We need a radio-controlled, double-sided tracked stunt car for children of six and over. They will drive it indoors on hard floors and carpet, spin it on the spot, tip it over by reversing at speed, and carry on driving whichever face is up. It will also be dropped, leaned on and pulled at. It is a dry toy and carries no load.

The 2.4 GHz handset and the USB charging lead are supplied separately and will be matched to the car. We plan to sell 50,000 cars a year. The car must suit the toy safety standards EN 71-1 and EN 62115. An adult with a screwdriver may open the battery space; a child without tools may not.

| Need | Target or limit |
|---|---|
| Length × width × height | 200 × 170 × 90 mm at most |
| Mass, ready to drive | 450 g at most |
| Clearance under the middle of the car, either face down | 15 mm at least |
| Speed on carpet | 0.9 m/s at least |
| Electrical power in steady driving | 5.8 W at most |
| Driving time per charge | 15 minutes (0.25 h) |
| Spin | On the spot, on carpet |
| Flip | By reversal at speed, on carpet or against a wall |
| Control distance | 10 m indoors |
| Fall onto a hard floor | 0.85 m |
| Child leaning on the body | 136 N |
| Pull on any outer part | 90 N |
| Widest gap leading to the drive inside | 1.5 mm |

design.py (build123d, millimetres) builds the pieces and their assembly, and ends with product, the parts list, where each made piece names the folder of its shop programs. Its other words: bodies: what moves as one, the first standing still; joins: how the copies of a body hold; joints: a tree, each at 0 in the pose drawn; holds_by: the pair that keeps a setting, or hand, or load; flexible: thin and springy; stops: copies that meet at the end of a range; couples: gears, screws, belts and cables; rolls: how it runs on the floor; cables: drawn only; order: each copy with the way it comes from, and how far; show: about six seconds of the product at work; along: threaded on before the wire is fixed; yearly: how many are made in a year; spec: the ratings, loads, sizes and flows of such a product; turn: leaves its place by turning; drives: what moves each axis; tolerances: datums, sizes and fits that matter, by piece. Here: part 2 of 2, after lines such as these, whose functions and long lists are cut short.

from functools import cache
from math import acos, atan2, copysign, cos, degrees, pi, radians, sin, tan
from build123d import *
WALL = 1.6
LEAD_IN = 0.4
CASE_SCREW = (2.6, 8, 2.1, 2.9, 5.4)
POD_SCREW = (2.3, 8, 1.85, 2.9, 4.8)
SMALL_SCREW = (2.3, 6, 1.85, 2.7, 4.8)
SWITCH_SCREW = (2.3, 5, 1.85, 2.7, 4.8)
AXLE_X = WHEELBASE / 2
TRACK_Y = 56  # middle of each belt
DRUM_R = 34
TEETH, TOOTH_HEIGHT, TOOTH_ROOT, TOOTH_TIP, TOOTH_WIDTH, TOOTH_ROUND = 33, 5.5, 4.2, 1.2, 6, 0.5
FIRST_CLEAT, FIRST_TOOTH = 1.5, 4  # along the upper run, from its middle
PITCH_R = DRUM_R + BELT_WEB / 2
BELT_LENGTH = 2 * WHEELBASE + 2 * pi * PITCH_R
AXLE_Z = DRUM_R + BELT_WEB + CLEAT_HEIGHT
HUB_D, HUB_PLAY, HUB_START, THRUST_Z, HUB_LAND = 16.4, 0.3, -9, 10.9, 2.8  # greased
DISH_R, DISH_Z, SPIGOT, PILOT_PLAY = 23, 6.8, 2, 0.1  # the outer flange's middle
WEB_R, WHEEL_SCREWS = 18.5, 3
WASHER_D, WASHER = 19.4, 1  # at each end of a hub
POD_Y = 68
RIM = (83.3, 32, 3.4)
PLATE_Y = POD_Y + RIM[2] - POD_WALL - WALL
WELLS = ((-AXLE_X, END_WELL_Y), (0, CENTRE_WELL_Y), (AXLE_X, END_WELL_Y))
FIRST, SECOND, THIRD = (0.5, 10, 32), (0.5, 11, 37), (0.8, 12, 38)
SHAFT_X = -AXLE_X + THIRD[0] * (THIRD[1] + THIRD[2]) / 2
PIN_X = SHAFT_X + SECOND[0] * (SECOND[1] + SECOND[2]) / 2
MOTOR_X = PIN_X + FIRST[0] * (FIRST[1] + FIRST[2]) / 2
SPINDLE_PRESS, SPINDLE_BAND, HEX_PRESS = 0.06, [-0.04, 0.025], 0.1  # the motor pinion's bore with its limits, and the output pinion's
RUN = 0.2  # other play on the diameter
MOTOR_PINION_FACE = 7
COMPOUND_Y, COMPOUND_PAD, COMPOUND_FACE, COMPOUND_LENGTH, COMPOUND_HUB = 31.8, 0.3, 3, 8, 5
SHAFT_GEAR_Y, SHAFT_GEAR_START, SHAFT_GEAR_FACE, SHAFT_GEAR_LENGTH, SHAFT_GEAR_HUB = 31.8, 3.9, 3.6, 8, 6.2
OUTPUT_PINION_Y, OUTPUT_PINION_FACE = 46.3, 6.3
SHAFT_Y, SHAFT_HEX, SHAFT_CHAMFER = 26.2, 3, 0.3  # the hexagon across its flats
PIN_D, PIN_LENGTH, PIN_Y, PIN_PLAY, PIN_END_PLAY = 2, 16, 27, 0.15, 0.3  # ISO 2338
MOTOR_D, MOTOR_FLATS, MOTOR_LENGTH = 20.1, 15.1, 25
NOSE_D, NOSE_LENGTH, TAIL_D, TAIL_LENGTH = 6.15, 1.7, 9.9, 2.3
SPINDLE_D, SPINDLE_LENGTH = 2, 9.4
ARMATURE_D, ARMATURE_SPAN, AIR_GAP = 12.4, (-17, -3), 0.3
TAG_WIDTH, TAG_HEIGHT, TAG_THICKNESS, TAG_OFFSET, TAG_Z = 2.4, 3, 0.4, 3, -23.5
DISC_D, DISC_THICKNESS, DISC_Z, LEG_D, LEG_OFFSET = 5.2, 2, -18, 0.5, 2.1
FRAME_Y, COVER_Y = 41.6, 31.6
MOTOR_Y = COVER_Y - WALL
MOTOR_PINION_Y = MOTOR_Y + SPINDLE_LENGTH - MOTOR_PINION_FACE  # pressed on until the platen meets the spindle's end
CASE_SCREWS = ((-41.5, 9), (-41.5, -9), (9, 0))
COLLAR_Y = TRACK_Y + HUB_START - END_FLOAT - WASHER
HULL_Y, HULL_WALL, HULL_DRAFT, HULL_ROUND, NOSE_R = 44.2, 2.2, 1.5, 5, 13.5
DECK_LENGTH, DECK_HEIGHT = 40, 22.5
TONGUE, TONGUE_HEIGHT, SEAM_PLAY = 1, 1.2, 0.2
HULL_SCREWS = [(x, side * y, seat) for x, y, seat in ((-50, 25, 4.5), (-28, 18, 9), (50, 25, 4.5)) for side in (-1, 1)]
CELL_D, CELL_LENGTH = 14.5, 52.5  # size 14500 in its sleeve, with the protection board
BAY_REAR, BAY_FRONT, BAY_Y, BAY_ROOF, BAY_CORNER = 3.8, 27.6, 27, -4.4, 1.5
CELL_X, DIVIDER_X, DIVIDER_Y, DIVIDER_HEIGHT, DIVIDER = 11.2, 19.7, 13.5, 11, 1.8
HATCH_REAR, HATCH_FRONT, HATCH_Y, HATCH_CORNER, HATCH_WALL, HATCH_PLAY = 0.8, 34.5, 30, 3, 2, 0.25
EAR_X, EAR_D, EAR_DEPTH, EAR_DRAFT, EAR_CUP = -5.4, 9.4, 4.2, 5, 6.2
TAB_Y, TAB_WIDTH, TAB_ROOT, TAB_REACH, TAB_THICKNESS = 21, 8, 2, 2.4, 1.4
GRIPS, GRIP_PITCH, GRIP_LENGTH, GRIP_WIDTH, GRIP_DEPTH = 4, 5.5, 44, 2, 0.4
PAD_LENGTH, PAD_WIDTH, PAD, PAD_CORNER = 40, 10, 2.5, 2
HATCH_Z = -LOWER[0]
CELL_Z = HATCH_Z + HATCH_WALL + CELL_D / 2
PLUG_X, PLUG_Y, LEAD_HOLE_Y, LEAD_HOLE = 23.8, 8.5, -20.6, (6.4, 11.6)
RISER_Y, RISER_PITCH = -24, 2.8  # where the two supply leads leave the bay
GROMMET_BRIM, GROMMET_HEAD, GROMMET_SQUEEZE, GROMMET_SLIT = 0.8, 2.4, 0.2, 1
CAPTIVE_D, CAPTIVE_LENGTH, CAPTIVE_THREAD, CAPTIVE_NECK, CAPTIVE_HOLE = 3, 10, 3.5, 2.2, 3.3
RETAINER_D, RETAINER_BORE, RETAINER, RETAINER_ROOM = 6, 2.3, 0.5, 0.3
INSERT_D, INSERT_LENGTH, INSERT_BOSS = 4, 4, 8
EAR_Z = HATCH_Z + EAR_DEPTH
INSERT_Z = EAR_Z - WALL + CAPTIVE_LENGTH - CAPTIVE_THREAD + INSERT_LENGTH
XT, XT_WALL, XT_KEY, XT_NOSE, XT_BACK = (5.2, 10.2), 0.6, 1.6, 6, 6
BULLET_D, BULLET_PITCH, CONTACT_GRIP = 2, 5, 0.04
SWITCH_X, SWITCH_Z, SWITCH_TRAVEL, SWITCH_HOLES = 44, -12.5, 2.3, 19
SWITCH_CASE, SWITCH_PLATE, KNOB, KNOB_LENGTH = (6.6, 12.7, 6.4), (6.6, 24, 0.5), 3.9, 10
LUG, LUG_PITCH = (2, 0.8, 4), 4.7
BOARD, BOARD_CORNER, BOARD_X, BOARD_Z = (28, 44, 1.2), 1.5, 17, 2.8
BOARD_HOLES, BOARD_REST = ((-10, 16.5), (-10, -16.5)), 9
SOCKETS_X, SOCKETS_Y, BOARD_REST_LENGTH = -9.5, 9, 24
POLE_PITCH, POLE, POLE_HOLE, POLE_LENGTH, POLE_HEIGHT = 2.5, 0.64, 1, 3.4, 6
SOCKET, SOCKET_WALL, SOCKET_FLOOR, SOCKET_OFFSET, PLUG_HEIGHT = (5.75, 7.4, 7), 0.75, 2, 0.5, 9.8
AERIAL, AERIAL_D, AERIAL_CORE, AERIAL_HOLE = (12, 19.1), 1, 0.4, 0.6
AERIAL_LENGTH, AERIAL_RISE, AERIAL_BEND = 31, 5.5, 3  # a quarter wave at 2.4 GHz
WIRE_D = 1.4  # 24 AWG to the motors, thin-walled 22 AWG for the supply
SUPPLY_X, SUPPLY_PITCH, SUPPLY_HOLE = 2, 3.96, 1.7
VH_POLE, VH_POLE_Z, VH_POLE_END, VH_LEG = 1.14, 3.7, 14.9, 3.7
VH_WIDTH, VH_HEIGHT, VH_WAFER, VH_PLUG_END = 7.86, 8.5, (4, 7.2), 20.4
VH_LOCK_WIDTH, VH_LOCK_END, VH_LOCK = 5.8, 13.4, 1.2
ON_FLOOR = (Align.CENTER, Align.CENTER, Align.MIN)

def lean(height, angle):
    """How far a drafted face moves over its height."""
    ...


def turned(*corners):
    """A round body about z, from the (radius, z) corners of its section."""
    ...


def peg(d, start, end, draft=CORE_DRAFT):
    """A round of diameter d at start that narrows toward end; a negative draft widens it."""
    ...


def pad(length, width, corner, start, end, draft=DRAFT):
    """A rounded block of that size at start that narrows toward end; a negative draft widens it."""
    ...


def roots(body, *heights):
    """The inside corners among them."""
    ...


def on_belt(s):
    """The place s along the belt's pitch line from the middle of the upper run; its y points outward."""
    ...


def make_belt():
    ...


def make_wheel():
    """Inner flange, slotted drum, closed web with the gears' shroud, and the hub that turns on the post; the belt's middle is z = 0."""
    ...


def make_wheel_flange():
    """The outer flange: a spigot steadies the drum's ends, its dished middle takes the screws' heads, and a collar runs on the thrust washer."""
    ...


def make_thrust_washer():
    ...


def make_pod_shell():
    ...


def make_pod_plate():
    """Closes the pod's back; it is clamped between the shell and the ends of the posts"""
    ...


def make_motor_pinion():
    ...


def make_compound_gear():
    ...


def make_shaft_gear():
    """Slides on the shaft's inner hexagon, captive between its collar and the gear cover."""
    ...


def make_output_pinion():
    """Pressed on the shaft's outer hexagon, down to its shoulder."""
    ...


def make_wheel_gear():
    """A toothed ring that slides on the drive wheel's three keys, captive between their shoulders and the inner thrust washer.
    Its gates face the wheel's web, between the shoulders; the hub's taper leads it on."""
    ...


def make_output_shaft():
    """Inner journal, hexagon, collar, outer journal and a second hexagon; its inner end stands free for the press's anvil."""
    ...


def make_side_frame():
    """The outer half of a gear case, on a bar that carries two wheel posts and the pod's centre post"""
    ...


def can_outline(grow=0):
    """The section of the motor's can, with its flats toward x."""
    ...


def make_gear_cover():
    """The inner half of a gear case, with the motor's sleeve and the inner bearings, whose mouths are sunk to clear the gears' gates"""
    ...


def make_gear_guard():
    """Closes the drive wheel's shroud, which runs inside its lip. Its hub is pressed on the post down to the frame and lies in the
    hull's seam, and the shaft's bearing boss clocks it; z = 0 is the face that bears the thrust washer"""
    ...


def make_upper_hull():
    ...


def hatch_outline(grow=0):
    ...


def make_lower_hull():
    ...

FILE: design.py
def make_battery_hatch():
    """Two tabs hook over the hull's skin; one sunk, captive screw holds the other end"""
    hook = HULL_WALL + SEAM_PLAY
    with BuildPart() as hatch:
        extrude(hatch_outline(), HATCH_WALL)
        with Locations((EAR_X, 0)):
            add(peg(EAR_D, HATCH_WALL, EAR_DEPTH, EAR_DRAFT))
            add(peg(EAR_CUP, EAR_DEPTH - WALL, 0, -EAR_DRAFT), mode=Mode.SUBTRACT)
            add(peg(CAPTIVE_HOLE, 0, EAR_DEPTH, 0), mode=Mode.SUBTRACT)
        for side in (-1, 1):
            with BuildSketch(Plane.XZ.offset(side * TAB_Y)):
                with Locations((HATCH_FRONT, 0)):
                    Polygon((-TAB_ROOT, HATCH_WALL), (0, HATCH_WALL), (0, hook), (TAB_REACH - 2 * LEAD_IN, hook), (TAB_REACH, hook + LEAD_IN),
                            (TAB_REACH, hook + TAB_THICKNESS), (LEAD_IN - TAB_ROOT, hook + TAB_THICKNESS), align=None)
            extrude(amount=TAB_WIDTH / 2, both=True)
        with BuildSketch():
            with Locations(((HATCH_REAR + HATCH_FRONT) / 2, 0)):
                with GridLocations(GRIP_PITCH, 0, GRIPS, 1):
                    SlotOverall(GRIP_LENGTH, GRIP_WIDTH, rotation=90)
        extrude(amount=GRIP_DEPTH, taper=30, mode=Mode.SUBTRACT)
        fillet(roots(hatch, HATCH_WALL, GRIP_DEPTH), HATCH_PLAY)
    return hatch.part


def make_foam_pad():
    """Squeezed by a third between the cell and the bay's roof"""
    with BuildPart() as foam:
        with BuildSketch():
            RectangleRounded(PAD_WIDTH, PAD_LENGTH, PAD_CORNER)
        extrude(amount=PAD)
    return foam.part


def make_lead_grommet():
    """Squeezed into the bay's roof, it grips both supply leads, which go in by slits; a pull on them seats its head"""
    with BuildPart() as grommet:
        for more, end in ((GROMMET_BRIM, GROMMET_HEAD), (GROMMET_SQUEEZE, -WALL)):
            add(pad(LEAD_HOLE[0] + 2 * more, LEAD_HOLE[1] + 2 * more, BAY_CORNER + more, 0, end))
        chamfer(grommet.edges().group_by(Axis.Z)[0], LEAD_IN)
        with BuildSketch(Plane.XY.offset(-WALL)):
            with Locations((0, RISER_Y - LEAD_HOLE_Y)):
                with PolarLocations(RISER_PITCH / 2, 2):
                    Circle(WIRE_D / 2)
                    Rectangle(LEAD_HOLE[0], GROMMET_SLIT, align=(Align.MIN, Align.CENTER))
        extrude(amount=WALL + GROMMET_HEAD, mode=Mode.SUBTRACT)
    return grommet.part


def make_receiver_board():
    with BuildPart() as board:
        with BuildSketch():
            RectangleRounded(BOARD[0], BOARD[1], BOARD_CORNER)
            with Locations(*BOARD_HOLES):
                Circle(SMALL_SCREW[3] / 2, mode=Mode.SUBTRACT)
            with Locations((SOCKETS_X, -SOCKETS_Y), (SOCKETS_X, SOCKETS_Y)):
                with GridLocations(0, POLE_PITCH, 1, 2):
                    Circle(POLE_HOLE / 2, mode=Mode.SUBTRACT)
            with Locations((SUPPLY_X, -SUPPLY_PITCH / 2), (SUPPLY_X, SUPPLY_PITCH / 2)):
                Circle(SUPPLY_HOLE / 2, mode=Mode.SUBTRACT)
            with Locations(AERIAL):
                Circle(AERIAL_HOLE / 2, mode=Mode.SUBTRACT)
        extrude(amount=BOARD[2])
    return board.part


# Bought parts


def pan_head(d):
    """A screw's head with its cross recess."""
    height = 0.83 * d
    with BuildPart() as head:
        Cylinder(0.95 * d, height, align=ON_FLOOR)
        fillet(head.edges().sort_by(Axis.Z)[-1], 0.4 * d)
        for plane in (Plane.XZ, Plane.YZ):
            with BuildSketch(plane):
                Polygon((-0.15 * d, 0.25 * d), (0.15 * d, 0.25 * d), (0.55 * d, height), (-0.55 * d, height), align=None)
            extrude(amount=0.13 * d, both=True, mode=Mode.SUBTRACT)
    return head.part


def make_screw(size):
    """A pan head thread-forming screw."""
    d, length = size[:2]
    with BuildPart() as screw:
        add(pan_head(d))
        add(turned((0, -length), (0.1 * d, -length), (d / 2, 0.8 * d - length), (d / 2, 0), (0, 0)))
    return screw.part


def make_hatch_screw():
    """A captive machine screw: its neck lets it leave the insert before its thread meets the retaining washer."""
    with BuildPart() as screw:
        add(pan_head(CAPTIVE_D))
        add(peg(CAPTIVE_NECK, 0, CAPTIVE_THREAD - CAPTIVE_LENGTH, 0))
        add(peg(CAPTIVE_D, CAPTIVE_THREAD - CAPTIVE_LENGTH, -CAPTIVE_LENGTH, 0))
        chamfer(screw.edges().sort_by(Axis.Z)[0], LEAD_IN)
    return screw.part


def make_retaining_washer():
    """The screw is driven through it once; from then on it lies on the neck and keeps the screw in the hatch."""
    with BuildPart() as washer:
        with BuildSketch():
            Circle(RETAINER_D / 2)
            Circle(RETAINER_BORE / 2, mode=Mode.SUBTRACT)
        extrude(amount=RETAINER)
    return washer.part


def make_hatch_insert():
    with BuildPart() as insert:
        with BuildSketch():
            Circle(INSERT_D / 2)
            Circle(CAPTIVE_D / 2, mode=Mode.SUBTRACT)
        extrude(amount=-INSERT_LENGTH)
    return insert.part


def make_gear_pin():
    with BuildPart() as pin:
        Cylinder(PIN_D / 2, PIN_LENGTH, align=ON_FLOOR)
        chamfer(pin.edges().filter_by(GeomType.CIRCLE), PIN_D / 10)
    return pin.part


def make_motor_can():
    """Can, magnets and end cap with its two tags; the front face is z = 0."""
    with BuildPart() as can:
        extrude(can_outline(), -MOTOR_LENGTH)
        fillet(can.edges().group_by(Axis.Z)[-1], 0.8)
        add(peg(NOSE_D, 0, NOSE_LENGTH, 0))
        add(peg(TAIL_D, -MOTOR_LENGTH, -MOTOR_LENGTH - TAIL_LENGTH, 0))
        with Locations(*[(-(MOTOR_FLATS + TAG_HEIGHT) / 2, side * TAG_OFFSET, TAG_Z) for side in (-1, 1)]):
            Box(TAG_HEIGHT, TAG_WIDTH, TAG_THICKNESS)
        add(peg(ARMATURE_D + 2 * AIR_GAP, ARMATURE_SPAN[0] - AIR_GAP, ARMATURE_SPAN[1] + AIR_GAP, 0), mode=Mode.SUBTRACT)
        add(peg(SPINDLE_D + PIN_PLAY, -MOTOR_LENGTH - 1, NOSE_LENGTH, 0), mode=Mode.SUBTRACT)
    return can.part


def make_motor_rotor():
    with BuildPart() as rotor:
        add(peg(SPINDLE_D, -MOTOR_LENGTH - 1 + AIR_GAP, SPINDLE_LENGTH, 0))
        add(peg(ARMATURE_D, *ARMATURE_SPAN, 0))
    return rotor.part


def make_motor_capacitor():
    """A ceramic disc that lies on the can's flat; its legs end on the motor's tags."""
    with BuildPart() as capacitor:
        with Locations(Rot(0, 90, 0)):
            Cylinder(DISC_D / 2, DISC_THICKNESS)
        fillet(capacitor.edges().filter_by(GeomType.CIRCLE), 0.6)
        with GridLocations(0, 2 * LEG_OFFSET, 1, 2):
            add(peg(LEG_D, 0, TAG_Z + TAG_THICKNESS / 2 - DISC_Z, 0))
    return capacitor.part


def make_cell():
    with BuildPart() as cell:
        Cylinder(CELL_D / 2, CELL_LENGTH)
        fillet(cell.edges().filter_by(GeomType.CIRCLE), 0.8)
    return cell.part


def keyed_outline(less=0):
    """The section of an XT30 housing; two cut corners key it."""
    with BuildSketch() as outline:
        Rectangle(XT[0] - 2 * less, XT[1] - 2 * less)
        chamfer(outline.vertices().group_by(Axis.Y)[-1], XT_KEY - less / 2)
    return outline.sketch


def make_cell_socket():
    with BuildPart() as socket:
        extrude(Pos(0, 0, -XT_BACK) * keyed_outline(), XT_BACK + XT_NOSE)
        extrude(keyed_outline(XT_WALL), XT_NOSE, mode=Mode.SUBTRACT)
        with GridLocations(0, BULLET_PITCH, 1, 2):
            Cylinder(BULLET_D / 2, XT_NOSE - 1, align=ON_FLOOR)
    return socket.part


def make_cell_plug():
    """Its split sleeves grip the socket's two pins."""
    with BuildPart() as plug:
        extrude(keyed_outline(XT_WALL + PIN_PLAY / 2), XT_NOSE)
        extrude(Pos(0, 0, XT_NOSE) * keyed_outline(), XT_BACK)
        with GridLocations(0, BULLET_PITCH, 1, 2):
            Cylinder((BULLET_D - CONTACT_GRIP) / 2, XT_NOSE, align=ON_FLOOR, mode=Mode.SUBTRACT)
    return plug.part


def make_board_socket():
    with BuildPart() as socket:
        Box(*SOCKET, align=ON_FLOOR)
        with Locations((0, 0, SOCKET_FLOOR)):
            Box(SOCKET[0] - 2 * SOCKET_WALL, SOCKET[1] - 2 * SOCKET_WALL, SOCKET[2], align=ON_FLOOR, mode=Mode.SUBTRACT)
        with Locations((SOCKET[0] / 2, 0, SOCKET_FLOOR)):
            Box(4 * SOCKET_WALL, POLE_PITCH / 2 + PIN_PLAY, SOCKET[2], align=ON_FLOOR, mode=Mode.SUBTRACT)
        with Locations(*[(-SOCKET_OFFSET, side * POLE_PITCH / 2) for side in (-1, 1)]):
            add(peg(POLE, POLE_HEIGHT, -POLE_LENGTH, 0))
    return socket.part


def make_lead_plug():
    """A two-pole plug with a key, whose contacts grip the socket's pins; z = 0 is the socket's underside."""
    with BuildPart() as plug:
        with Locations((0, 0, SOCKET_FLOOR)):
            Box(SOCKET[0] - 2 * SOCKET_WALL - PIN_PLAY, SOCKET[1] - 2 * SOCKET_WALL - PIN_PLAY, SOCKET[2] - SOCKET_FLOOR, align=ON_FLOOR)
            with Locations((SOCKET[0] / 2 - SOCKET_WALL, 0)):
                Box(2 * SOCKET_WALL, POLE_PITCH / 2, SOCKET[2] - SOCKET_FLOOR, align=ON_FLOOR)
        with Locations((0, 0, SOCKET[2])):
            Box(SOCKET[0], SOCKET[1], PLUG_HEIGHT - SOCKET[2], align=ON_FLOOR)
        with Locations(*[(-SOCKET_OFFSET, side * POLE_PITCH / 2) for side in (-1, 1)]):
            add(peg(POLE - CONTACT_GRIP, SOCKET_FLOOR, SOCKET[2], 0), mode=Mode.SUBTRACT)
    return plug.part


def supply_poles(d):
    """The level part of the supply header's two posts."""
    with BuildPart() as poles:
        with BuildSketch(Plane.YZ):
            with Locations(*[(side * SUPPLY_PITCH / 2, VH_POLE_Z) for side in (-1, 1)]):
                Circle(d / 2)
        extrude(amount=VH_POLE_END)
    return poles.part


def make_supply_socket():
    """Two bent posts in a wafer, whose wall keys and locks the plug; z = 0 is the board's face."""
    back, front = VH_WAFER
    with BuildPart() as socket:
        add(supply_poles(VH_POLE))
        with GridLocations(0, SUPPLY_PITCH, 1, 2):
            with Locations((0, 0, -VH_LEG)):
                Box(VH_POLE, VH_POLE + PIN_PLAY / 2, VH_LEG + VH_POLE_Z + VH_POLE, align=ON_FLOOR)
        with Locations(((back + front) / 2, 0)):
            Box(front - back, VH_WIDTH, VH_HEIGHT, align=ON_FLOOR)
        with Locations(((front + VH_LOCK_END) / 2, 0, VH_HEIGHT - VH_LOCK)):
            Box(VH_LOCK_END - front, VH_LOCK_WIDTH, VH_LOCK, align=ON_FLOOR)
    return socket.part


def make_supply_plug():
    """Its contacts grip the posts, and its latch lies over the header's wall."""
    front, top, latch = VH_WAFER[1], VH_HEIGHT - VH_LOCK - RUN, VH_HEIGHT + RUN
    with BuildPart() as plug:
        with Locations(((front + VH_PLUG_END) / 2, 0, RUN)):
            Box(VH_PLUG_END - front, VH_WIDTH, top - RUN, align=ON_FLOOR)
        with Locations((VH_LOCK_END + 2 * VH_LOCK, 0, top)):
            Box(2 * VH_LOCK, VH_LOCK_WIDTH, latch - top, align=ON_FLOOR)
        with Locations(((front + VH_PLUG_END) / 2, 0, latch)):
            Box(VH_PLUG_END - front, VH_LOCK_WIDTH, VH_LOCK, align=ON_FLOOR)
        add(supply_poles(VH_POLE - CONTACT_GRIP), mode=Mode.SUBTRACT)
    return plug.part


def make_aerial():
    """Insulated solid wire, bent forward off the board; its stripped end is soldered in."""
    with BuildPart() as aerial:
        with BuildLine(Plane.XZ):
            FilletPolyline((0, 0), (0, AERIAL_RISE), (AERIAL_LENGTH - AERIAL_RISE, AERIAL_RISE), radius=AERIAL_BEND)
        with BuildSketch():
            Circle(AERIAL_D / 2)
        sweep()
        add(peg(AERIAL_CORE, 0, -2 * BOARD[2], 0))
    return aerial.part


def make_switch_body():
    with BuildPart() as body:
        Box(*SWITCH_PLATE, align=ON_FLOOR)
        Box(*SWITCH_CASE, align=ON_FLOOR)
        with Locations((0, 0, SWITCH_CASE[2])):
            with GridLocations(0, LUG_PITCH, 1, 3):
                Box(*LUG, align=ON_FLOOR)
        with GridLocations(0, SWITCH_HOLES, 1, 2):
            Cylinder(SMALL_SCREW[3] / 2, SWITCH_PLATE[2], align=ON_FLOOR, mode=Mode.SUBTRACT)
        Box(KNOB + RUN, KNOB + SWITCH_TRAVEL, 1, align=ON_FLOOR, mode=Mode.SUBTRACT)
        with Locations((0, 0, 1)):
            Box(KNOB + 1 + RUN, KNOB + 3 + SWITCH_TRAVEL, 2 + RUN, align=ON_FLOOR, mode=Mode.SUBTRACT)
    return body.part


def make_switch_slider():
    with BuildPart() as slider:
        with Locations((0, 0, -KNOB_LENGTH)):
            Box(KNOB, KNOB, KNOB_LENGTH + 1, align=ON_FLOOR)
        chamfer(slider.edges().group_by(Axis.Z)[0], LEAD_IN)
        with Locations((0, 0, 1)):
            Box(KNOB + 1, KNOB + 2, 2, align=ON_FLOOR)
    return slider.part


# Places

HULL = Pos(0, 0, AXLE_Z)
SIDES = (-1, 1)  # right, left
FLIP = Rot(180, 0, 0)


def beside(side, x, y, turn=0, up=0):
    """A place on the right (-1) or left (1) side, y from the centre plane, turned as seen from the right."""
    return HULL * Rot(-90 * side, 0, 0) * Pos(x, up, y) * Rot(0, 0, -side * turn)


def wheel_turn(x):
    """Turns the wheel at x so that a pocket faces the belt's outermost tooth."""
    places = [on_belt(FIRST_TOOTH + k * BELT_LENGTH / TEETH).position for k in range(TEETH)]
    tooth = max(places, key=lambda p: p.X * x)
    return degrees(atan2(tooth.Y, tooth.X - x))


def meshed(turn, stage):
    """The turn of a stage's pinion that meshes with its wheel at that turn."""
    return 180 + (180 - turn * stage[2]) / stage[1]


SHAFT_TURN = meshed(wheel_turn(-AXLE_X), THIRD)
COMPOUND_TURN = meshed(SHAFT_TURN, SECOND)
MOTOR_TURN = meshed(COMPOUND_TURN, FIRST)
WHEELS = [beside(side, x, TRACK_Y, wheel_turn(x)) for side in SIDES for x in (-AXLE_X, AXLE_X)]
BOARD_PLACE = HULL * Pos(BOARD_X, 0, BOARD_Z)
SOCKET_PLACES = [BOARD_PLACE * Pos(SOCKETS_X + SOCKET_OFFSET, side * SOCKETS_Y, BOARD[2]) for side in SIDES]
SUPPLY_PLACE = BOARD_PLACE * Pos(SUPPLY_X, 0, BOARD[2])
SWITCH_PLACE = HULL * Pos(SWITCH_X, 0, SWITCH_Z)
BAY_PLUG_Z = HATCH_Z + HATCH_WALL + XT[1] / 2
BAY_PLUG = HULL * Pos(PLUG_X, PLUG_Y, BAY_PLUG_Z) * Rot(90, 0, 0)

if __name__ == "__main__":
    lower_hull, upper_hull, hatch, foam_pad = make_lower_hull(), make_upper_hull(), make_battery_hatch(), make_foam_pad()
    side_frame, gear_cover, gear_pin, output_shaft = make_side_frame(), make_gear_cover(), make_gear_pin(), make_output_shaft()
    motor_can, motor_rotor, capacitor = make_motor_can(), make_motor_rotor(), make_motor_capacitor()
    motor_pinion, compound_gear, shaft_gear = make_motor_pinion(), make_compound_gear(), make_shaft_gear()
    output_pinion, wheel_gear, gear_guard = make_output_pinion(), make_wheel_gear(), make_gear_guard()
    wheel, wheel_flange, washer, belt = make_wheel(), make_wheel_flange(), make_thrust_washer(), make_belt()
    pod_shell, pod_plate = make_pod_shell(), make_pod_plate()
    board, board_socket, lead_plug, aerial = make_receiver_board(), make_board_socket(), make_lead_plug(), make_aerial()
    supply_socket, supply_plug = make_supply_socket(), make_supply_plug()
    hatch_screw, retainer, insert = make_hatch_screw(), make_retaining_washer(), make_hatch_insert()
    cell, cell_plug, cell_socket = make_cell(), make_cell_plug(), make_cell_socket()
    switch_body, switch_slider, grommet = make_switch_body(), make_switch_slider(), make_lead_grommet()
    case_screw, pod_screw, small_screw, switch_screw = [make_screw(size) for size in (CASE_SCREW, POD_SCREW, SMALL_SCREW, SWITCH_SCREW)]
    assembly = Compound(children=[
        HULL * lower_hull,  # Lower hull-1
        HULL * upper_hull,  # Upper hull-1
        *[HULL * Pos(x, y, seat - WALL) * FLIP * case_screw for x, y, seat in HULL_SCREWS],  # Hull screw
        HULL * Pos(0, 0, HATCH_Z) * hatch,  # Battery hatch-1
        HULL * Pos(EAR_X, 0, EAR_Z - WALL) * FLIP * hatch_screw,  # Hatch screw-1
        HULL * Pos(EAR_X, 0, EAR_Z) * retainer,  # Retaining washer-1
        HULL * Pos(EAR_X, 0, INSERT_Z) * insert,  # Hatch insert-1
        HULL * Pos(CELL_X, 0, BAY_ROOF - PAD) * foam_pad,  # Foam pad-1
        HULL * Pos(CELL_X, 0, CELL_Z) * Rot(90, 0, 0) * cell,  # Cell-1
        BAY_PLUG * cell_plug,  # Cell plug-1
        BAY_PLUG * cell_socket,  # Cell socket-1
        HULL * Pos(PLUG_X, LEAD_HOLE_Y, BAY_ROOF + WALL) * grommet,  # Lead grommet-1
        SWITCH_PLACE * switch_body,  # Switch body-1
        SWITCH_PLACE * Pos(0, -SWITCH_TRAVEL / 2) * switch_slider,  # Switch slider-1
        *[SWITCH_PLACE * Pos(0, side * SWITCH_HOLES / 2, SWITCH_PLATE[2]) * switch_screw for side in SIDES],  # Switch screw
        BOARD_PLACE * board,  # Receiver board-1
        *[BOARD_PLACE * Pos(x, y, BOARD[2]) * small_screw for x, y in BOARD_HOLES],  # Board screw
        *[place * board_socket for place in SOCKET_PLACES],  # Board socket
        *[place * lead_plug for place in SOCKET_PLACES],  # Lead plug
        SUPPLY_PLACE * supply_socket,  # Supply socket-1
        SUPPLY_PLACE * supply_plug,  # Supply plug-1
        BOARD_PLACE * Pos(*AERIAL, BOARD[2]) * aerial,  # Aerial-1
        *[beside(side, 0, FRAME_Y) * side_frame for side in SIDES],  # Side frame
        *[beside(side, 0, COVER_Y) * gear_cover for side in SIDES],  # Gear cover
        *[beside(side, -AXLE_X, COLLAR_Y) * gear_guard for side in SIDES],  # Gear guard
        *[beside(side, x, MOTOR_Y, up=up) * FLIP * case_screw for side in SIDES for x, up in CASE_SCREWS],  # Cover screw
        *[beside(side, MOTOR_X, MOTOR_Y) * motor_can for side in SIDES],  # Motor can
        *[beside(side, MOTOR_X, MOTOR_Y) * motor_rotor for side in SIDES],  # Motor rotor
        *[beside(side, MOTOR_X - (MOTOR_FLATS + DISC_THICKNESS) / 2, MOTOR_Y + DISC_Z) * capacitor for side in SIDES],  # Motor capacitor
        *[beside(side, MOTOR_X, MOTOR_PINION_Y, MOTOR_TURN) * motor_pinion for side in SIDES],  # Motor pinion
        *[beside(side, PIN_X, PIN_Y) * gear_pin for side in SIDES],  # Gear pin
        *[beside(side, PIN_X, COMPOUND_Y, COMPOUND_TURN) * compound_gear for side in SIDES],  # Compound gear
        *[beside(side, SHAFT_X, SHAFT_Y, SHAFT_TURN) * output_shaft for side in SIDES],  # Output shaft
        *[beside(side, SHAFT_X, SHAFT_GEAR_Y, SHAFT_TURN) * shaft_gear for side in SIDES],  # Shaft gear
        *[beside(side, SHAFT_X, OUTPUT_PINION_Y, SHAFT_TURN) * output_pinion for side in SIDES],  # Output pinion
        *[place * Pos(0, 0, HUB_START) * wheel_gear for place in WHEELS[::2]],  # Wheel gear
        *[place * wheel for place in WHEELS],  # Wheel
        *[place * wheel_flange for place in WHEELS],  # Wheel flange
        *[place * Rot(0, 0, k * 360 / WHEEL_SCREWS) * Pos(WEB_R, 0, DISH_Z + WALL) * case_screw for place in WHEELS for k in range(WHEEL_SCREWS)],  # Wheel screw
        *[beside(side, x, y) * washer for y in (COLLAR_Y, PLATE_Y - WASHER) for side in SIDES for x in (-AXLE_X, AXLE_X)],  # Thrust washer
        *[beside(-1, 0, -side * TRACK_Y) * belt for side in SIDES],  # Belt
        *[beside(side, 0, PLATE_Y) * pod_plate for side in SIDES],  # Pod plate
        *[beside(side, 0, POD_Y) * pod_shell for side in SIDES],  # Pod shell
        *[beside(side, x, end_y + WALL, 30) * pod_screw for side in SIDES for x, end_y in WELLS],  # Pod screw
    ])


def wire(colour, *corners):
    """A lead in the hull that runs from corner to corner, bent to a little over three diameters."""
    points = [Vector(x, y, z + AXLE_Z) for x, y, z in corners]
    ways = [(b - a).normalized() for a, b in zip(points, points[1:])]
    stations = [(points[0], ways[0])]
    for corner, before, after in zip(points[1:], ways, ways[1:]):
        cut = lean(3.2 * WIRE_D, before.get_angle(after) / 2)
        stations += [(corner - before * cut, before), (corner + after * cut, after)]
    stations.append((points[-1], ways[-1]))
    stations = [s for s, last in zip(stations, [None] + stations) if not last or (s[0] - last[0]).length > WIRE_D / 2]
    stations[-1] = (points[-1], ways[-1])
    return {"d": WIRE_D, "finish": f"{colour} plastic", "through": [["hull", list(p), list(way)] for p, way in stations]}


# Wiring
ARCH_Z, FEED_Z, RETURN_Z, BEND, POLE_Y = 19.1, 4.5, 14, 4.6, POLE_PITCH / 2
POLES_X, BOARD_TOP = BOARD_X + SOCKETS_X, BOARD_Z + BOARD[2]
TAGS_X, TAGS_Y = MOTOR_X - MOTOR_FLATS / 2 - TAG_HEIGHT, MOTOR_Y + TAG_Z
LUGS_Z, LEADS_Y = SWITCH_Z + SWITCH_CASE[2] + LUG[2], CELL_LENGTH / 2 - 3
SUPPLY_END, SUPPLY_Z = BOARD_X + SUPPLY_X + VH_PLUG_END, BOARD_TOP + VH_POLE_Z
LOOP_Y, LOOP_Z, SWEEP_X, SWEEP, SLACK = BAY_Y - WIRE_D, BAY_ROOF - BEND, 37, 11, 12
PLUS, MINUS = -1, 1


def into_plug(pole):
    return SUPPLY_END, -pole * SUPPLY_PITCH / 2, SUPPLY_Z

def from_bay(pole, top):
    """A supply lead runs to the near end of the bay and back along its length, so the mated connector lifts 45 mm out of the hull to be parted."""
    x, z = PLUG_X - pole * RISER_PITCH / 2, BAY_PLUG_Z + pole * BULLET_PITCH / 2
    crown = LOOP_Z if pole == PLUS else BAY_ROOF - WIRE_D * 2 / 3
    loop = [(x, LOOP_Y, min(z, crown - 2.3 * BEND)), (x, LOOP_Y, crown), (x, PLUG_Y, crown), (x, -PLUG_Y, LOOP_Z)]
    return (PLUG_X, PLUG_Y + XT_BACK, z), *loop, (x, RISER_Y, LOOP_Z), (x, RISER_Y, top), (SWEEP_X, RISER_Y, top)


def switched_lead():
    """From the switch's middle lug round a slack loop, so the supply plug can be drawn back off its posts."""
    _, y, z = into_plug(PLUS)
    loop = (SWITCH_X, 0, FEED_Z), (SWITCH_X, SLACK, FEED_Z), (SWITCH_X + SLACK, SLACK, FEED_Z), (SWITCH_X + SLACK, y, z)
    return wire("red", (SWITCH_X, 0, LUGS_Z), *loop, into_plug(PLUS))


def cell_lead(colour, pole):
    start, end, back = CELL_Z + pole * POLE_Y, BAY_PLUG_Z + pole * BULLET_PITCH / 2, PLUG_Y - XT_NOSE - XT_BACK
    return wire(colour, (CELL_X + CELL_D / 2, -LEADS_Y, start), (PLUG_X, -LEADS_Y, start), (PLUG_X, back - BEND / 2, end), (PLUG_X, back, end))


def motor_lead(colour, side, pole):
    x, y, plug_y = TAGS_X - BEND - (1 - pole) * POLE_Y, side * TAGS_Y, side * (SOCKETS_Y - pole * POLE_Y)
    return wire(colour, (TAGS_X, y, pole * TAG_OFFSET), (x, y, pole * TAG_OFFSET), (x, plug_y, RETURN_Z),
                (POLES_X, plug_y, ARCH_Z), (POLES_X, plug_y, BOARD_TOP + PLUG_HEIGHT))


def copies(piece, *numbers):
    return [f"{piece}-{n}" for n in numbers]


def three(piece, n):
    return copies(piece, 3 * n - 2, 3 * n - 1, 3 * n)


def put(pieces, way=None, travel=30):
    return {"put": [pieces] if isinstance(pieces, str) else pieces} | ({"from": way, "travel": travel} if way else {})


def moulded(folder, material, finish):
    return {"folder": folder, "material": material, "finish": finish}


def bought(name, material, finish, grams):
    return {"bought": name, "material": material, "finish": finish, "grams": grams}


def tapping(size):
    return {"bought": f"TAPPING {size[0]}x{size[1]}", "finish": "zinc steel"}


SPRINT = 300
RUN_TURN, SPIN_TURN = degrees(SPRINT / PITCH_R), 360 * TRACK_Y / PITCH_R
UP, DOWN = [0, 0, 1], [0, 0, -1]
GLOSS, BLACK, WHITE, BLUE = "#171615 plastic", "#1c1c1c plastic", "white plastic", "#3f97f3 plastic"
MOTOR = "130 brushed DC motor 3.7 V 12500 rpm, 7.4 mN m at stall, with a resettable thermal cut-out in its end cap"
SWITCH = "miniature slide switch SPDT 28 V 6 A with two ears and a 10 mm knob"
bodies, joins, joints, couples, drives, drive_steps, track_steps = {"hull": ["Lower hull-1"]}, [], [], [], [], [], []

for n, (name, side) in enumerate(zip(("right", "left"), SIDES), 1):
    rear, front, outward, inward = 2 * n - 1, 2 * n, [0, side, 0], [0, -side, 0]
    for body, x, y, members in (
        ("drive wheel", -AXLE_X, TRACK_Y, [f"Wheel-{rear}", f"Wheel flange-{rear}", f"Wheel gear-{n}", *three("Wheel screw", rear)]),
        ("idler", AXLE_X, TRACK_Y, [f"Wheel-{front}", f"Wheel flange-{front}", *three("Wheel screw", front)]),
        ("output shaft", SHAFT_X, FRAME_Y, [f"Output shaft-{n}", f"Shaft gear-{n}", f"Output pinion-{n}"]),
        ("compound gear", PIN_X, COMPOUND_Y + COMPOUND_LENGTH / 2, [f"Compound gear-{n}"]),
        ("rotor", MOTOR_X, MOTOR_Y, [f"Motor rotor-{n}", f"Motor pinion-{n}"]),
    ):
        bodies[f"{name} {body}"] = members
        joints.append({"name": f"{name} {body}", "type": "hinge", "on": "hull", "moves": f"{name} {body}", "at": [x, side * y, AXLE_Z], "axis": [0, 1, 0]})
    for follows, drive, stage, pinion, gear in (
        ("output shaft", "drive wheel", THIRD, "Output pinion", "Wheel gear"),
        ("compound gear", "output shaft", SECOND, "Compound gear", "Shaft gear"),
        ("rotor", "compound gear", FIRST, "Motor pinion", "Compound gear"),
    ):
        couples.append({"follows": f"{name} {follows}", "drive": f"{name} {drive}", "ratio": -stage[2] / stage[1], "between": [f"{pinion}-{n}", f"{gear}-{n}"]})
    couples.append({"follows": f"{name} idler", "drive": f"{name} drive wheel", "between": copies("Wheel", front, rear), "belt": f"Belt-{n}"})
    # Cell, leads, bridge, shunt, cut-out and winding make 1.8 ohm: 2.1 A and 5.1 mN m at stall, which 34.1:1 at 90 % a stage turn into 0.127 N m.
    # The wheel runs at 357 rpm (1.29 m/s) unloaded, and at 250 rpm (0.91 m/s) and 0.75 A under its rated torque.
    drives.append({"joint": f"{name} drive wheel", "by": [f"Motor can-{n}", f"Motor rotor-{n}"], "rated": 0.038, "peak": 0.127, "speed": 2140, "brake": False})
    joins += [
        [f"Motor pinion-{n}", f"Motor rotor-{n}", "press"],
        [f"Gear pin-{n}", f"Side frame-{n}", "press"],
        [f"Gear guard-{n}", f"Side frame-{n}", "press"],
        [f"Output pinion-{n}", f"Output shaft-{n}", "press"],
        [f"Motor capacitor-{n}", f"Motor can-{n}", "solder"],
        [f"Board socket-{n}", "Receiver board-1", "solder"],
        [f"Lead plug-{n}", f"Board socket-{n}", "press"],  # a friction lock that unplugs by hand
    ]
    drive_steps += [
        {"group": f"{name} motor", "steps": [
            put([f"Motor can-{n}", f"Motor rotor-{n}"]), put(f"Motor capacitor-{n}", [-1, 0, 0]), put(f"Motor pinion-{n}", outward)]},
        {"group": f"{name} drive", "steps": [
            put(f"Side frame-{n}"), put(f"Gear guard-{n}", outward), put(f"Gear pin-{n}", inward), put(f"Output shaft-{n}", inward),
            put(f"Shaft gear-{n}", inward), put(f"Compound gear-{n}", inward), put(f"Gear cover-{n}", inward), put(three("Cover screw", n), inward),
            put(f"Output pinion-{n}", outward), put(f"@{name} motor", inward)]},
        put(f"@{name} drive", UP, 40),
    ]
    track_steps += [
        put(copies("Thrust washer", rear, front), outward),
        {"group": f"{name} wheel", "steps": [put(f"Wheel-{rear}"), put(f"Wheel gear-{n}", inward)]},
        put(f"@{name} wheel", outward),
        put(f"Wheel-{front}", outward),
        put(f"Belt-{n}", outward),
        put(copies("Wheel flange", rear, front), outward),
        put(three("Wheel screw", rear) + three("Wheel screw", front), outward),
        put(copies("Thrust washer", rear + len(WHEELS), front + len(WHEELS)), outward),
        {"group": f"{name} pod", "steps": [put(f"Pod shell-{n}"), put(f"Pod plate-{n}", inward)]},
        put(f"@{name} pod", outward),
        put(three("Pod screw", n), outward, 40),
    ]

product = {
    "name": "Double-sided tracked stunt car",
    "yearly": 50000,
    "pieces": {
        "Lower hull": moulded("lower_hull", "ABS", BLACK),
        "Upper hull": moulded("upper_hull", "ABS", BLACK),
        "Battery hatch": moulded("battery_hatch", "ABS", BLACK),
        "Side frame": moulded("side_frame", "PA6", BLACK),
        "Gear cover": moulded("gear_cover", "PA6", BLACK),
        "Gear guard": moulded("gear_guard", "PA6", BLACK),
        "Motor pinion": moulded("motor_pinion", "acetal (POM)", WHITE),
        "Compound gear": moulded("compound_gear", "PA6", WHITE),
        "Shaft gear": moulded("shaft_gear", "acetal (POM)", WHITE),
        "Output pinion": moulded("output_pinion", "PA6", BLACK),
        "Wheel gear": moulded("wheel_gear", "acetal (POM)", BLACK),
        "Wheel": moulded("wheel", "PP", GLOSS),
        "Wheel flange": moulded("wheel_flange", "PP", GLOSS),
        "Thrust washer": moulded("thrust_washer", "acetal (POM)", WHITE),
        "Belt": moulded("belt", "TPE", BLUE),
        "Lead grommet": moulded("lead_grommet", "TPE", BLUE),
        "Pod shell": moulded("pod_shell", "ABS", GLOSS),
        "Pod plate": moulded("pod_plate", "PP", GLOSS),
        "Output shaft": {"folder": "output_shaft", "material": "stainless steel 304", "finish": "stainless steel"},
        "Foam pad": {"folder": "foam_pad", "material": "foam", "finish": "dark grey foam"},
        "Receiver board": {"folder": "receiver_board", "material": "FR4", "finish": "green plastic"},
        "Motor can": bought(MOTOR, "steel", "zinc steel", 12),
        "Motor rotor": bought(MOTOR, "steel", "steel", 6),
        "Motor capacitor": bought("ceramic disc capacitor 100 nF 50 V", "ceramic", "orange plastic", 0.2),
        "Gear pin": {"bought": f"ISO2338 {PIN_D}x{PIN_LENGTH}"},
        "Cell": bought("Li-ion cell 14500 3.7 V 600 mAh 10C with leads, protection board (10 A trip) and thermistor cut-off", "steel", "#2a62b8 plastic", 20),
        "Cell plug": bought("XT30 2-pole plug 15 A", "PA6", "yellow plastic", 0.8),
        "Cell socket": bought("XT30 2-pole in-line socket 15 A", "PA6", "yellow plastic", 0.8),
        "Aerial": bought("wire aerial 2.4 GHz, 31 mm of insulated 26 AWG", "copper", WHITE, 0.1),
        "Lead plug": bought("JST XH 2-pole plug XHP-2, 3 A", "PA6", WHITE, 0.3),
        "Board socket": bought("JST XH 2-pole header B2B-XH-A, 3 A", "PA6", WHITE, 0.3),
        "Supply plug": bought("JST VH 2-pole plug VHR-2N, 10 A", "PA6", WHITE, 0.7),
        "Supply socket": bought("JST VH 2-pole side-entry header B2PS-VH, 10 A", "PA6", WHITE, 0.7),
        "Switch body": bought(SWITCH, "steel", "zinc steel", 1.6),
        "Switch slider": bought(SWITCH, "PA6", "red plastic", 0.2),
        "Hull screw": tapping(CASE_SCREW),
        "Hatch screw": bought(f"captive pan head screw M{CAPTIVE_D}x{CAPTIVE_LENGTH}, cross recess", "steel", "zinc steel", 0.7) | {
            "threads": [{"male": True, "d": CAPTIVE_D, "pitch": 0.5, "from": [0, 0, CAPTIVE_THREAD - CAPTIVE_LENGTH], "to": [0, 0, -CAPTIVE_LENGTH]}]},
        "Retaining washer": bought(f"push-on retaining washer for M{CAPTIVE_D} captive screws", "PA6", WHITE, 0.02) | {"flexible": True},
        "Hatch insert": {"bought": f"INSERT M{CAPTIVE_D}x{INSERT_LENGTH}"},
        "Cover screw": tapping(CASE_SCREW),
        "Wheel screw": tapping(CASE_SCREW),
        "Pod screw": tapping(POD_SCREW),
        "Switch screw": tapping(SWITCH_SCREW),
        "Board screw": tapping(SMALL_SCREW),
    },
    "tolerances": {"Motor pinion": {"features": [{"at": [0, 0, MOTOR_PINION_FACE / 2], "size": SPINDLE_BAND}]}},
    "bodies": bodies | {"slider": ["Switch slider-1"]},
    "joins": joins + [
        ["Foam pad-1", "Lower hull-1", "glue"],  # self-adhesive
        ["Lead grommet-1", "Lower hull-1", "press"],
        ["Cell plug-1", "Cell socket-1", "press"],  # held by its sprung contacts and unplugged by hand
        ["Hatch insert-1", "Lower hull-1", "press"],  # heat-set
        ["Supply socket-1", "Receiver board-1", "solder"],
        ["Supply plug-1", "Supply socket-1", "press"],  # its contacts grip the posts; the latch's hook is not drawn
        ["Aerial-1", "Receiver board-1", "solder"],
    ],
    "joints": joints + [
        {"name": "power", "type": "slide", "on": "hull", "moves": "slider", "at": [SWITCH_X, 0, AXLE_Z + SWITCH_Z], "axis": [0, 1, 0],
         "range": [0, SWITCH_TRAVEL], "holds_by": ["Switch slider-1", "Switch body-1"]},
    ],
    "stops": [{"joint": "power", "at": at, "between": ["Switch slider-1", "Switch body-1"]} for at in (0, SWITCH_TRAVEL)],
    "couples": couples,
    "drives": drives,
    "rolls": {"along": [1, 0, 0], "wheels": []},  # it runs on its two belts, on either face, and no wheel meets the floor
    # Rails: the cell gives 3.7 V through its plug, the power switch and the supply plug to J2: 1.53 A running, 4.1 A stalled, and 4.9 A
    # in a reversal at speed, when it sags to 3 V. It is unplugged for charging. U3 makes 2.5 V, 25 mA of it, for both the controller U2
    # and the radio U1 with its aerial on J4.
    # Right motor: bridge Q1 to Q6 (4 A; interlocked, so no state of its inputs shorts a leg, and off in a reset), shunt R1, socket J1,
    # red and blue pair. Left motor: Q7 to Q12, R2, J3. U2's two comparators chop each bridge at 0.2 V over its shunt, 2.4 A.
    # U2 also measures both shunts and the cell. A spin on carpet takes 1.33 A and a stall 1.56 A or more (hot, at 3.4 V), so after 1 s over 1.45 A
    # it holds that drive off until its lever is let go. It stops both when the signal is lost; its program is no part of this design.
    # The thermal cut-out in each motor's end cap works without U2; a stall test sets its rating.
    # The power switch lies in the plus lead and cuts both drives. There are no brakes, encoders or fans.
    "cables": [
        cell_lead("red", PLUS),
        cell_lead("black", MINUS),
        wire("red", *from_bay(PLUS, FEED_Z), (SWITCH_X, RISER_Y + SWITCH_X - SWEEP_X, FEED_Z), (SWITCH_X, -LUG_PITCH, FEED_Z), (SWITCH_X, -LUG_PITCH, LUGS_Z)),
        switched_lead(),
        wire("black", *from_bay(MINUS, SUPPLY_Z), (SWEEP_X + SWEEP, RISER_Y + SWEEP, SUPPLY_Z), (SWEEP_X + SWEEP, -SUPPLY_PITCH / 2, SUPPLY_Z), into_plug(MINUS)),
        *[motor_lead(colour, side, pole) for side in SIDES for colour, pole in (("red", side), ("blue", -side))],
    ],
    # Cell socket, switch and supply plug come as one ready harness. The socket goes down through the bay's roof, and the slit grommet follows
    "order": [
        put("Lower hull-1"),
        put("Hatch insert-1", UP),
        put("Cell socket-1") | {"turn": {"at": [PLUG_X, PLUG_Y, AXLE_Z + BAY_PLUG_Z], "axis": [1, 0, 0], "angle": 90}, "path": [[0, LEAD_HOLE_Y - PLUG_Y, 0], [0, 0, 40]]},
        put("Lead grommet-1", UP),
        put(["Switch body-1", "Switch slider-1"], UP, 40),
        put(copies("Switch screw", 1, 2), UP, 40),
        {"group": "board", "steps": [put("Receiver board-1"), put(copies("Board socket", 1, 2) + ["Supply socket-1", "Aerial-1"], UP)]},
        put("@board", UP),
        put(copies("Board screw", 1, 2), UP),
        put("Supply plug-1") | {"path": [[10, 0, 0], [0, 0, 30]]},
        *drive_steps,
        put(copies("Lead plug", 1, 2), UP),
        put("Upper hull-1", UP),
        put(copies("Hull screw", 1, 2, 3, 4, 5, 6), DOWN, 45),
        *track_steps,
        put("Foam pad-1", DOWN, 40),
        put("Cell-1", DOWN, 40),
        put("Cell plug-1") | {"path": [[0, -XT_NOSE - 1, 0], [0, 0, -40]]},
        put("Retaining washer-1", DOWN),
        put("Battery hatch-1") | {"turn": {"at": [HATCH_FRONT, 0, AXLE_Z + HATCH_Z], "axis": [0, 1, 0], "angle": -15}, "path": [[-2, 0, -0.6], [0, 0, -30]]},
        put("Hatch screw-1", DOWN),
    ],
    "show": [
        {"move": {"roll": SPRINT, "right drive wheel": RUN_TURN, "left drive wheel": RUN_TURN}, "seconds": 1.5},
        {"move": {"roll": 0, "right drive wheel": 0, "left drive wheel": 0}, "seconds": 1.5},
        {"move": {"right drive wheel": SPIN_TURN, "left drive wheel": -SPIN_TURN}, "seconds": 1.5},
        {"move": {"right drive wheel": 0, "left drive wheel": 0}, "seconds": 1.5},
    ],
    "spec": {
        "size": [181, None, 80],
        "grams": 445,
        "volts": 3.7,
        "watts": 5.8,
        "run_hours": 0.25,
        "loads": [
            {"on": "Upper hull-1", "newtons": 136, "way": DOWN, "at": [0, 0, AXLE_Z + DECK_HEIGHT]},  # a child leans on it
            {"on": "Pod shell-1", "newtons": 90, "way": [0, -1, 0], "at": [0, -POD_Y, AXLE_Z + RIM[1]]},  # a child pulls at a pod
            {"on": "Wheel-2", "newtons": 376, "way": UP, "at": [AXLE_X, -TRACK_Y, AXLE_Z - DRUM_R]},  # a wheel's share of a fall from 0.85 m
            {"on": "Battery hatch-1", "newtons": 40, "way": DOWN, "at": [CELL_X, 0, AXLE_Z + HATCH_Z + HATCH_WALL]},  # the cell in a fall
            {"joint": "right drive wheel", "newton_metres": 0.2},  # a reversal at speed
        ],
    },
}
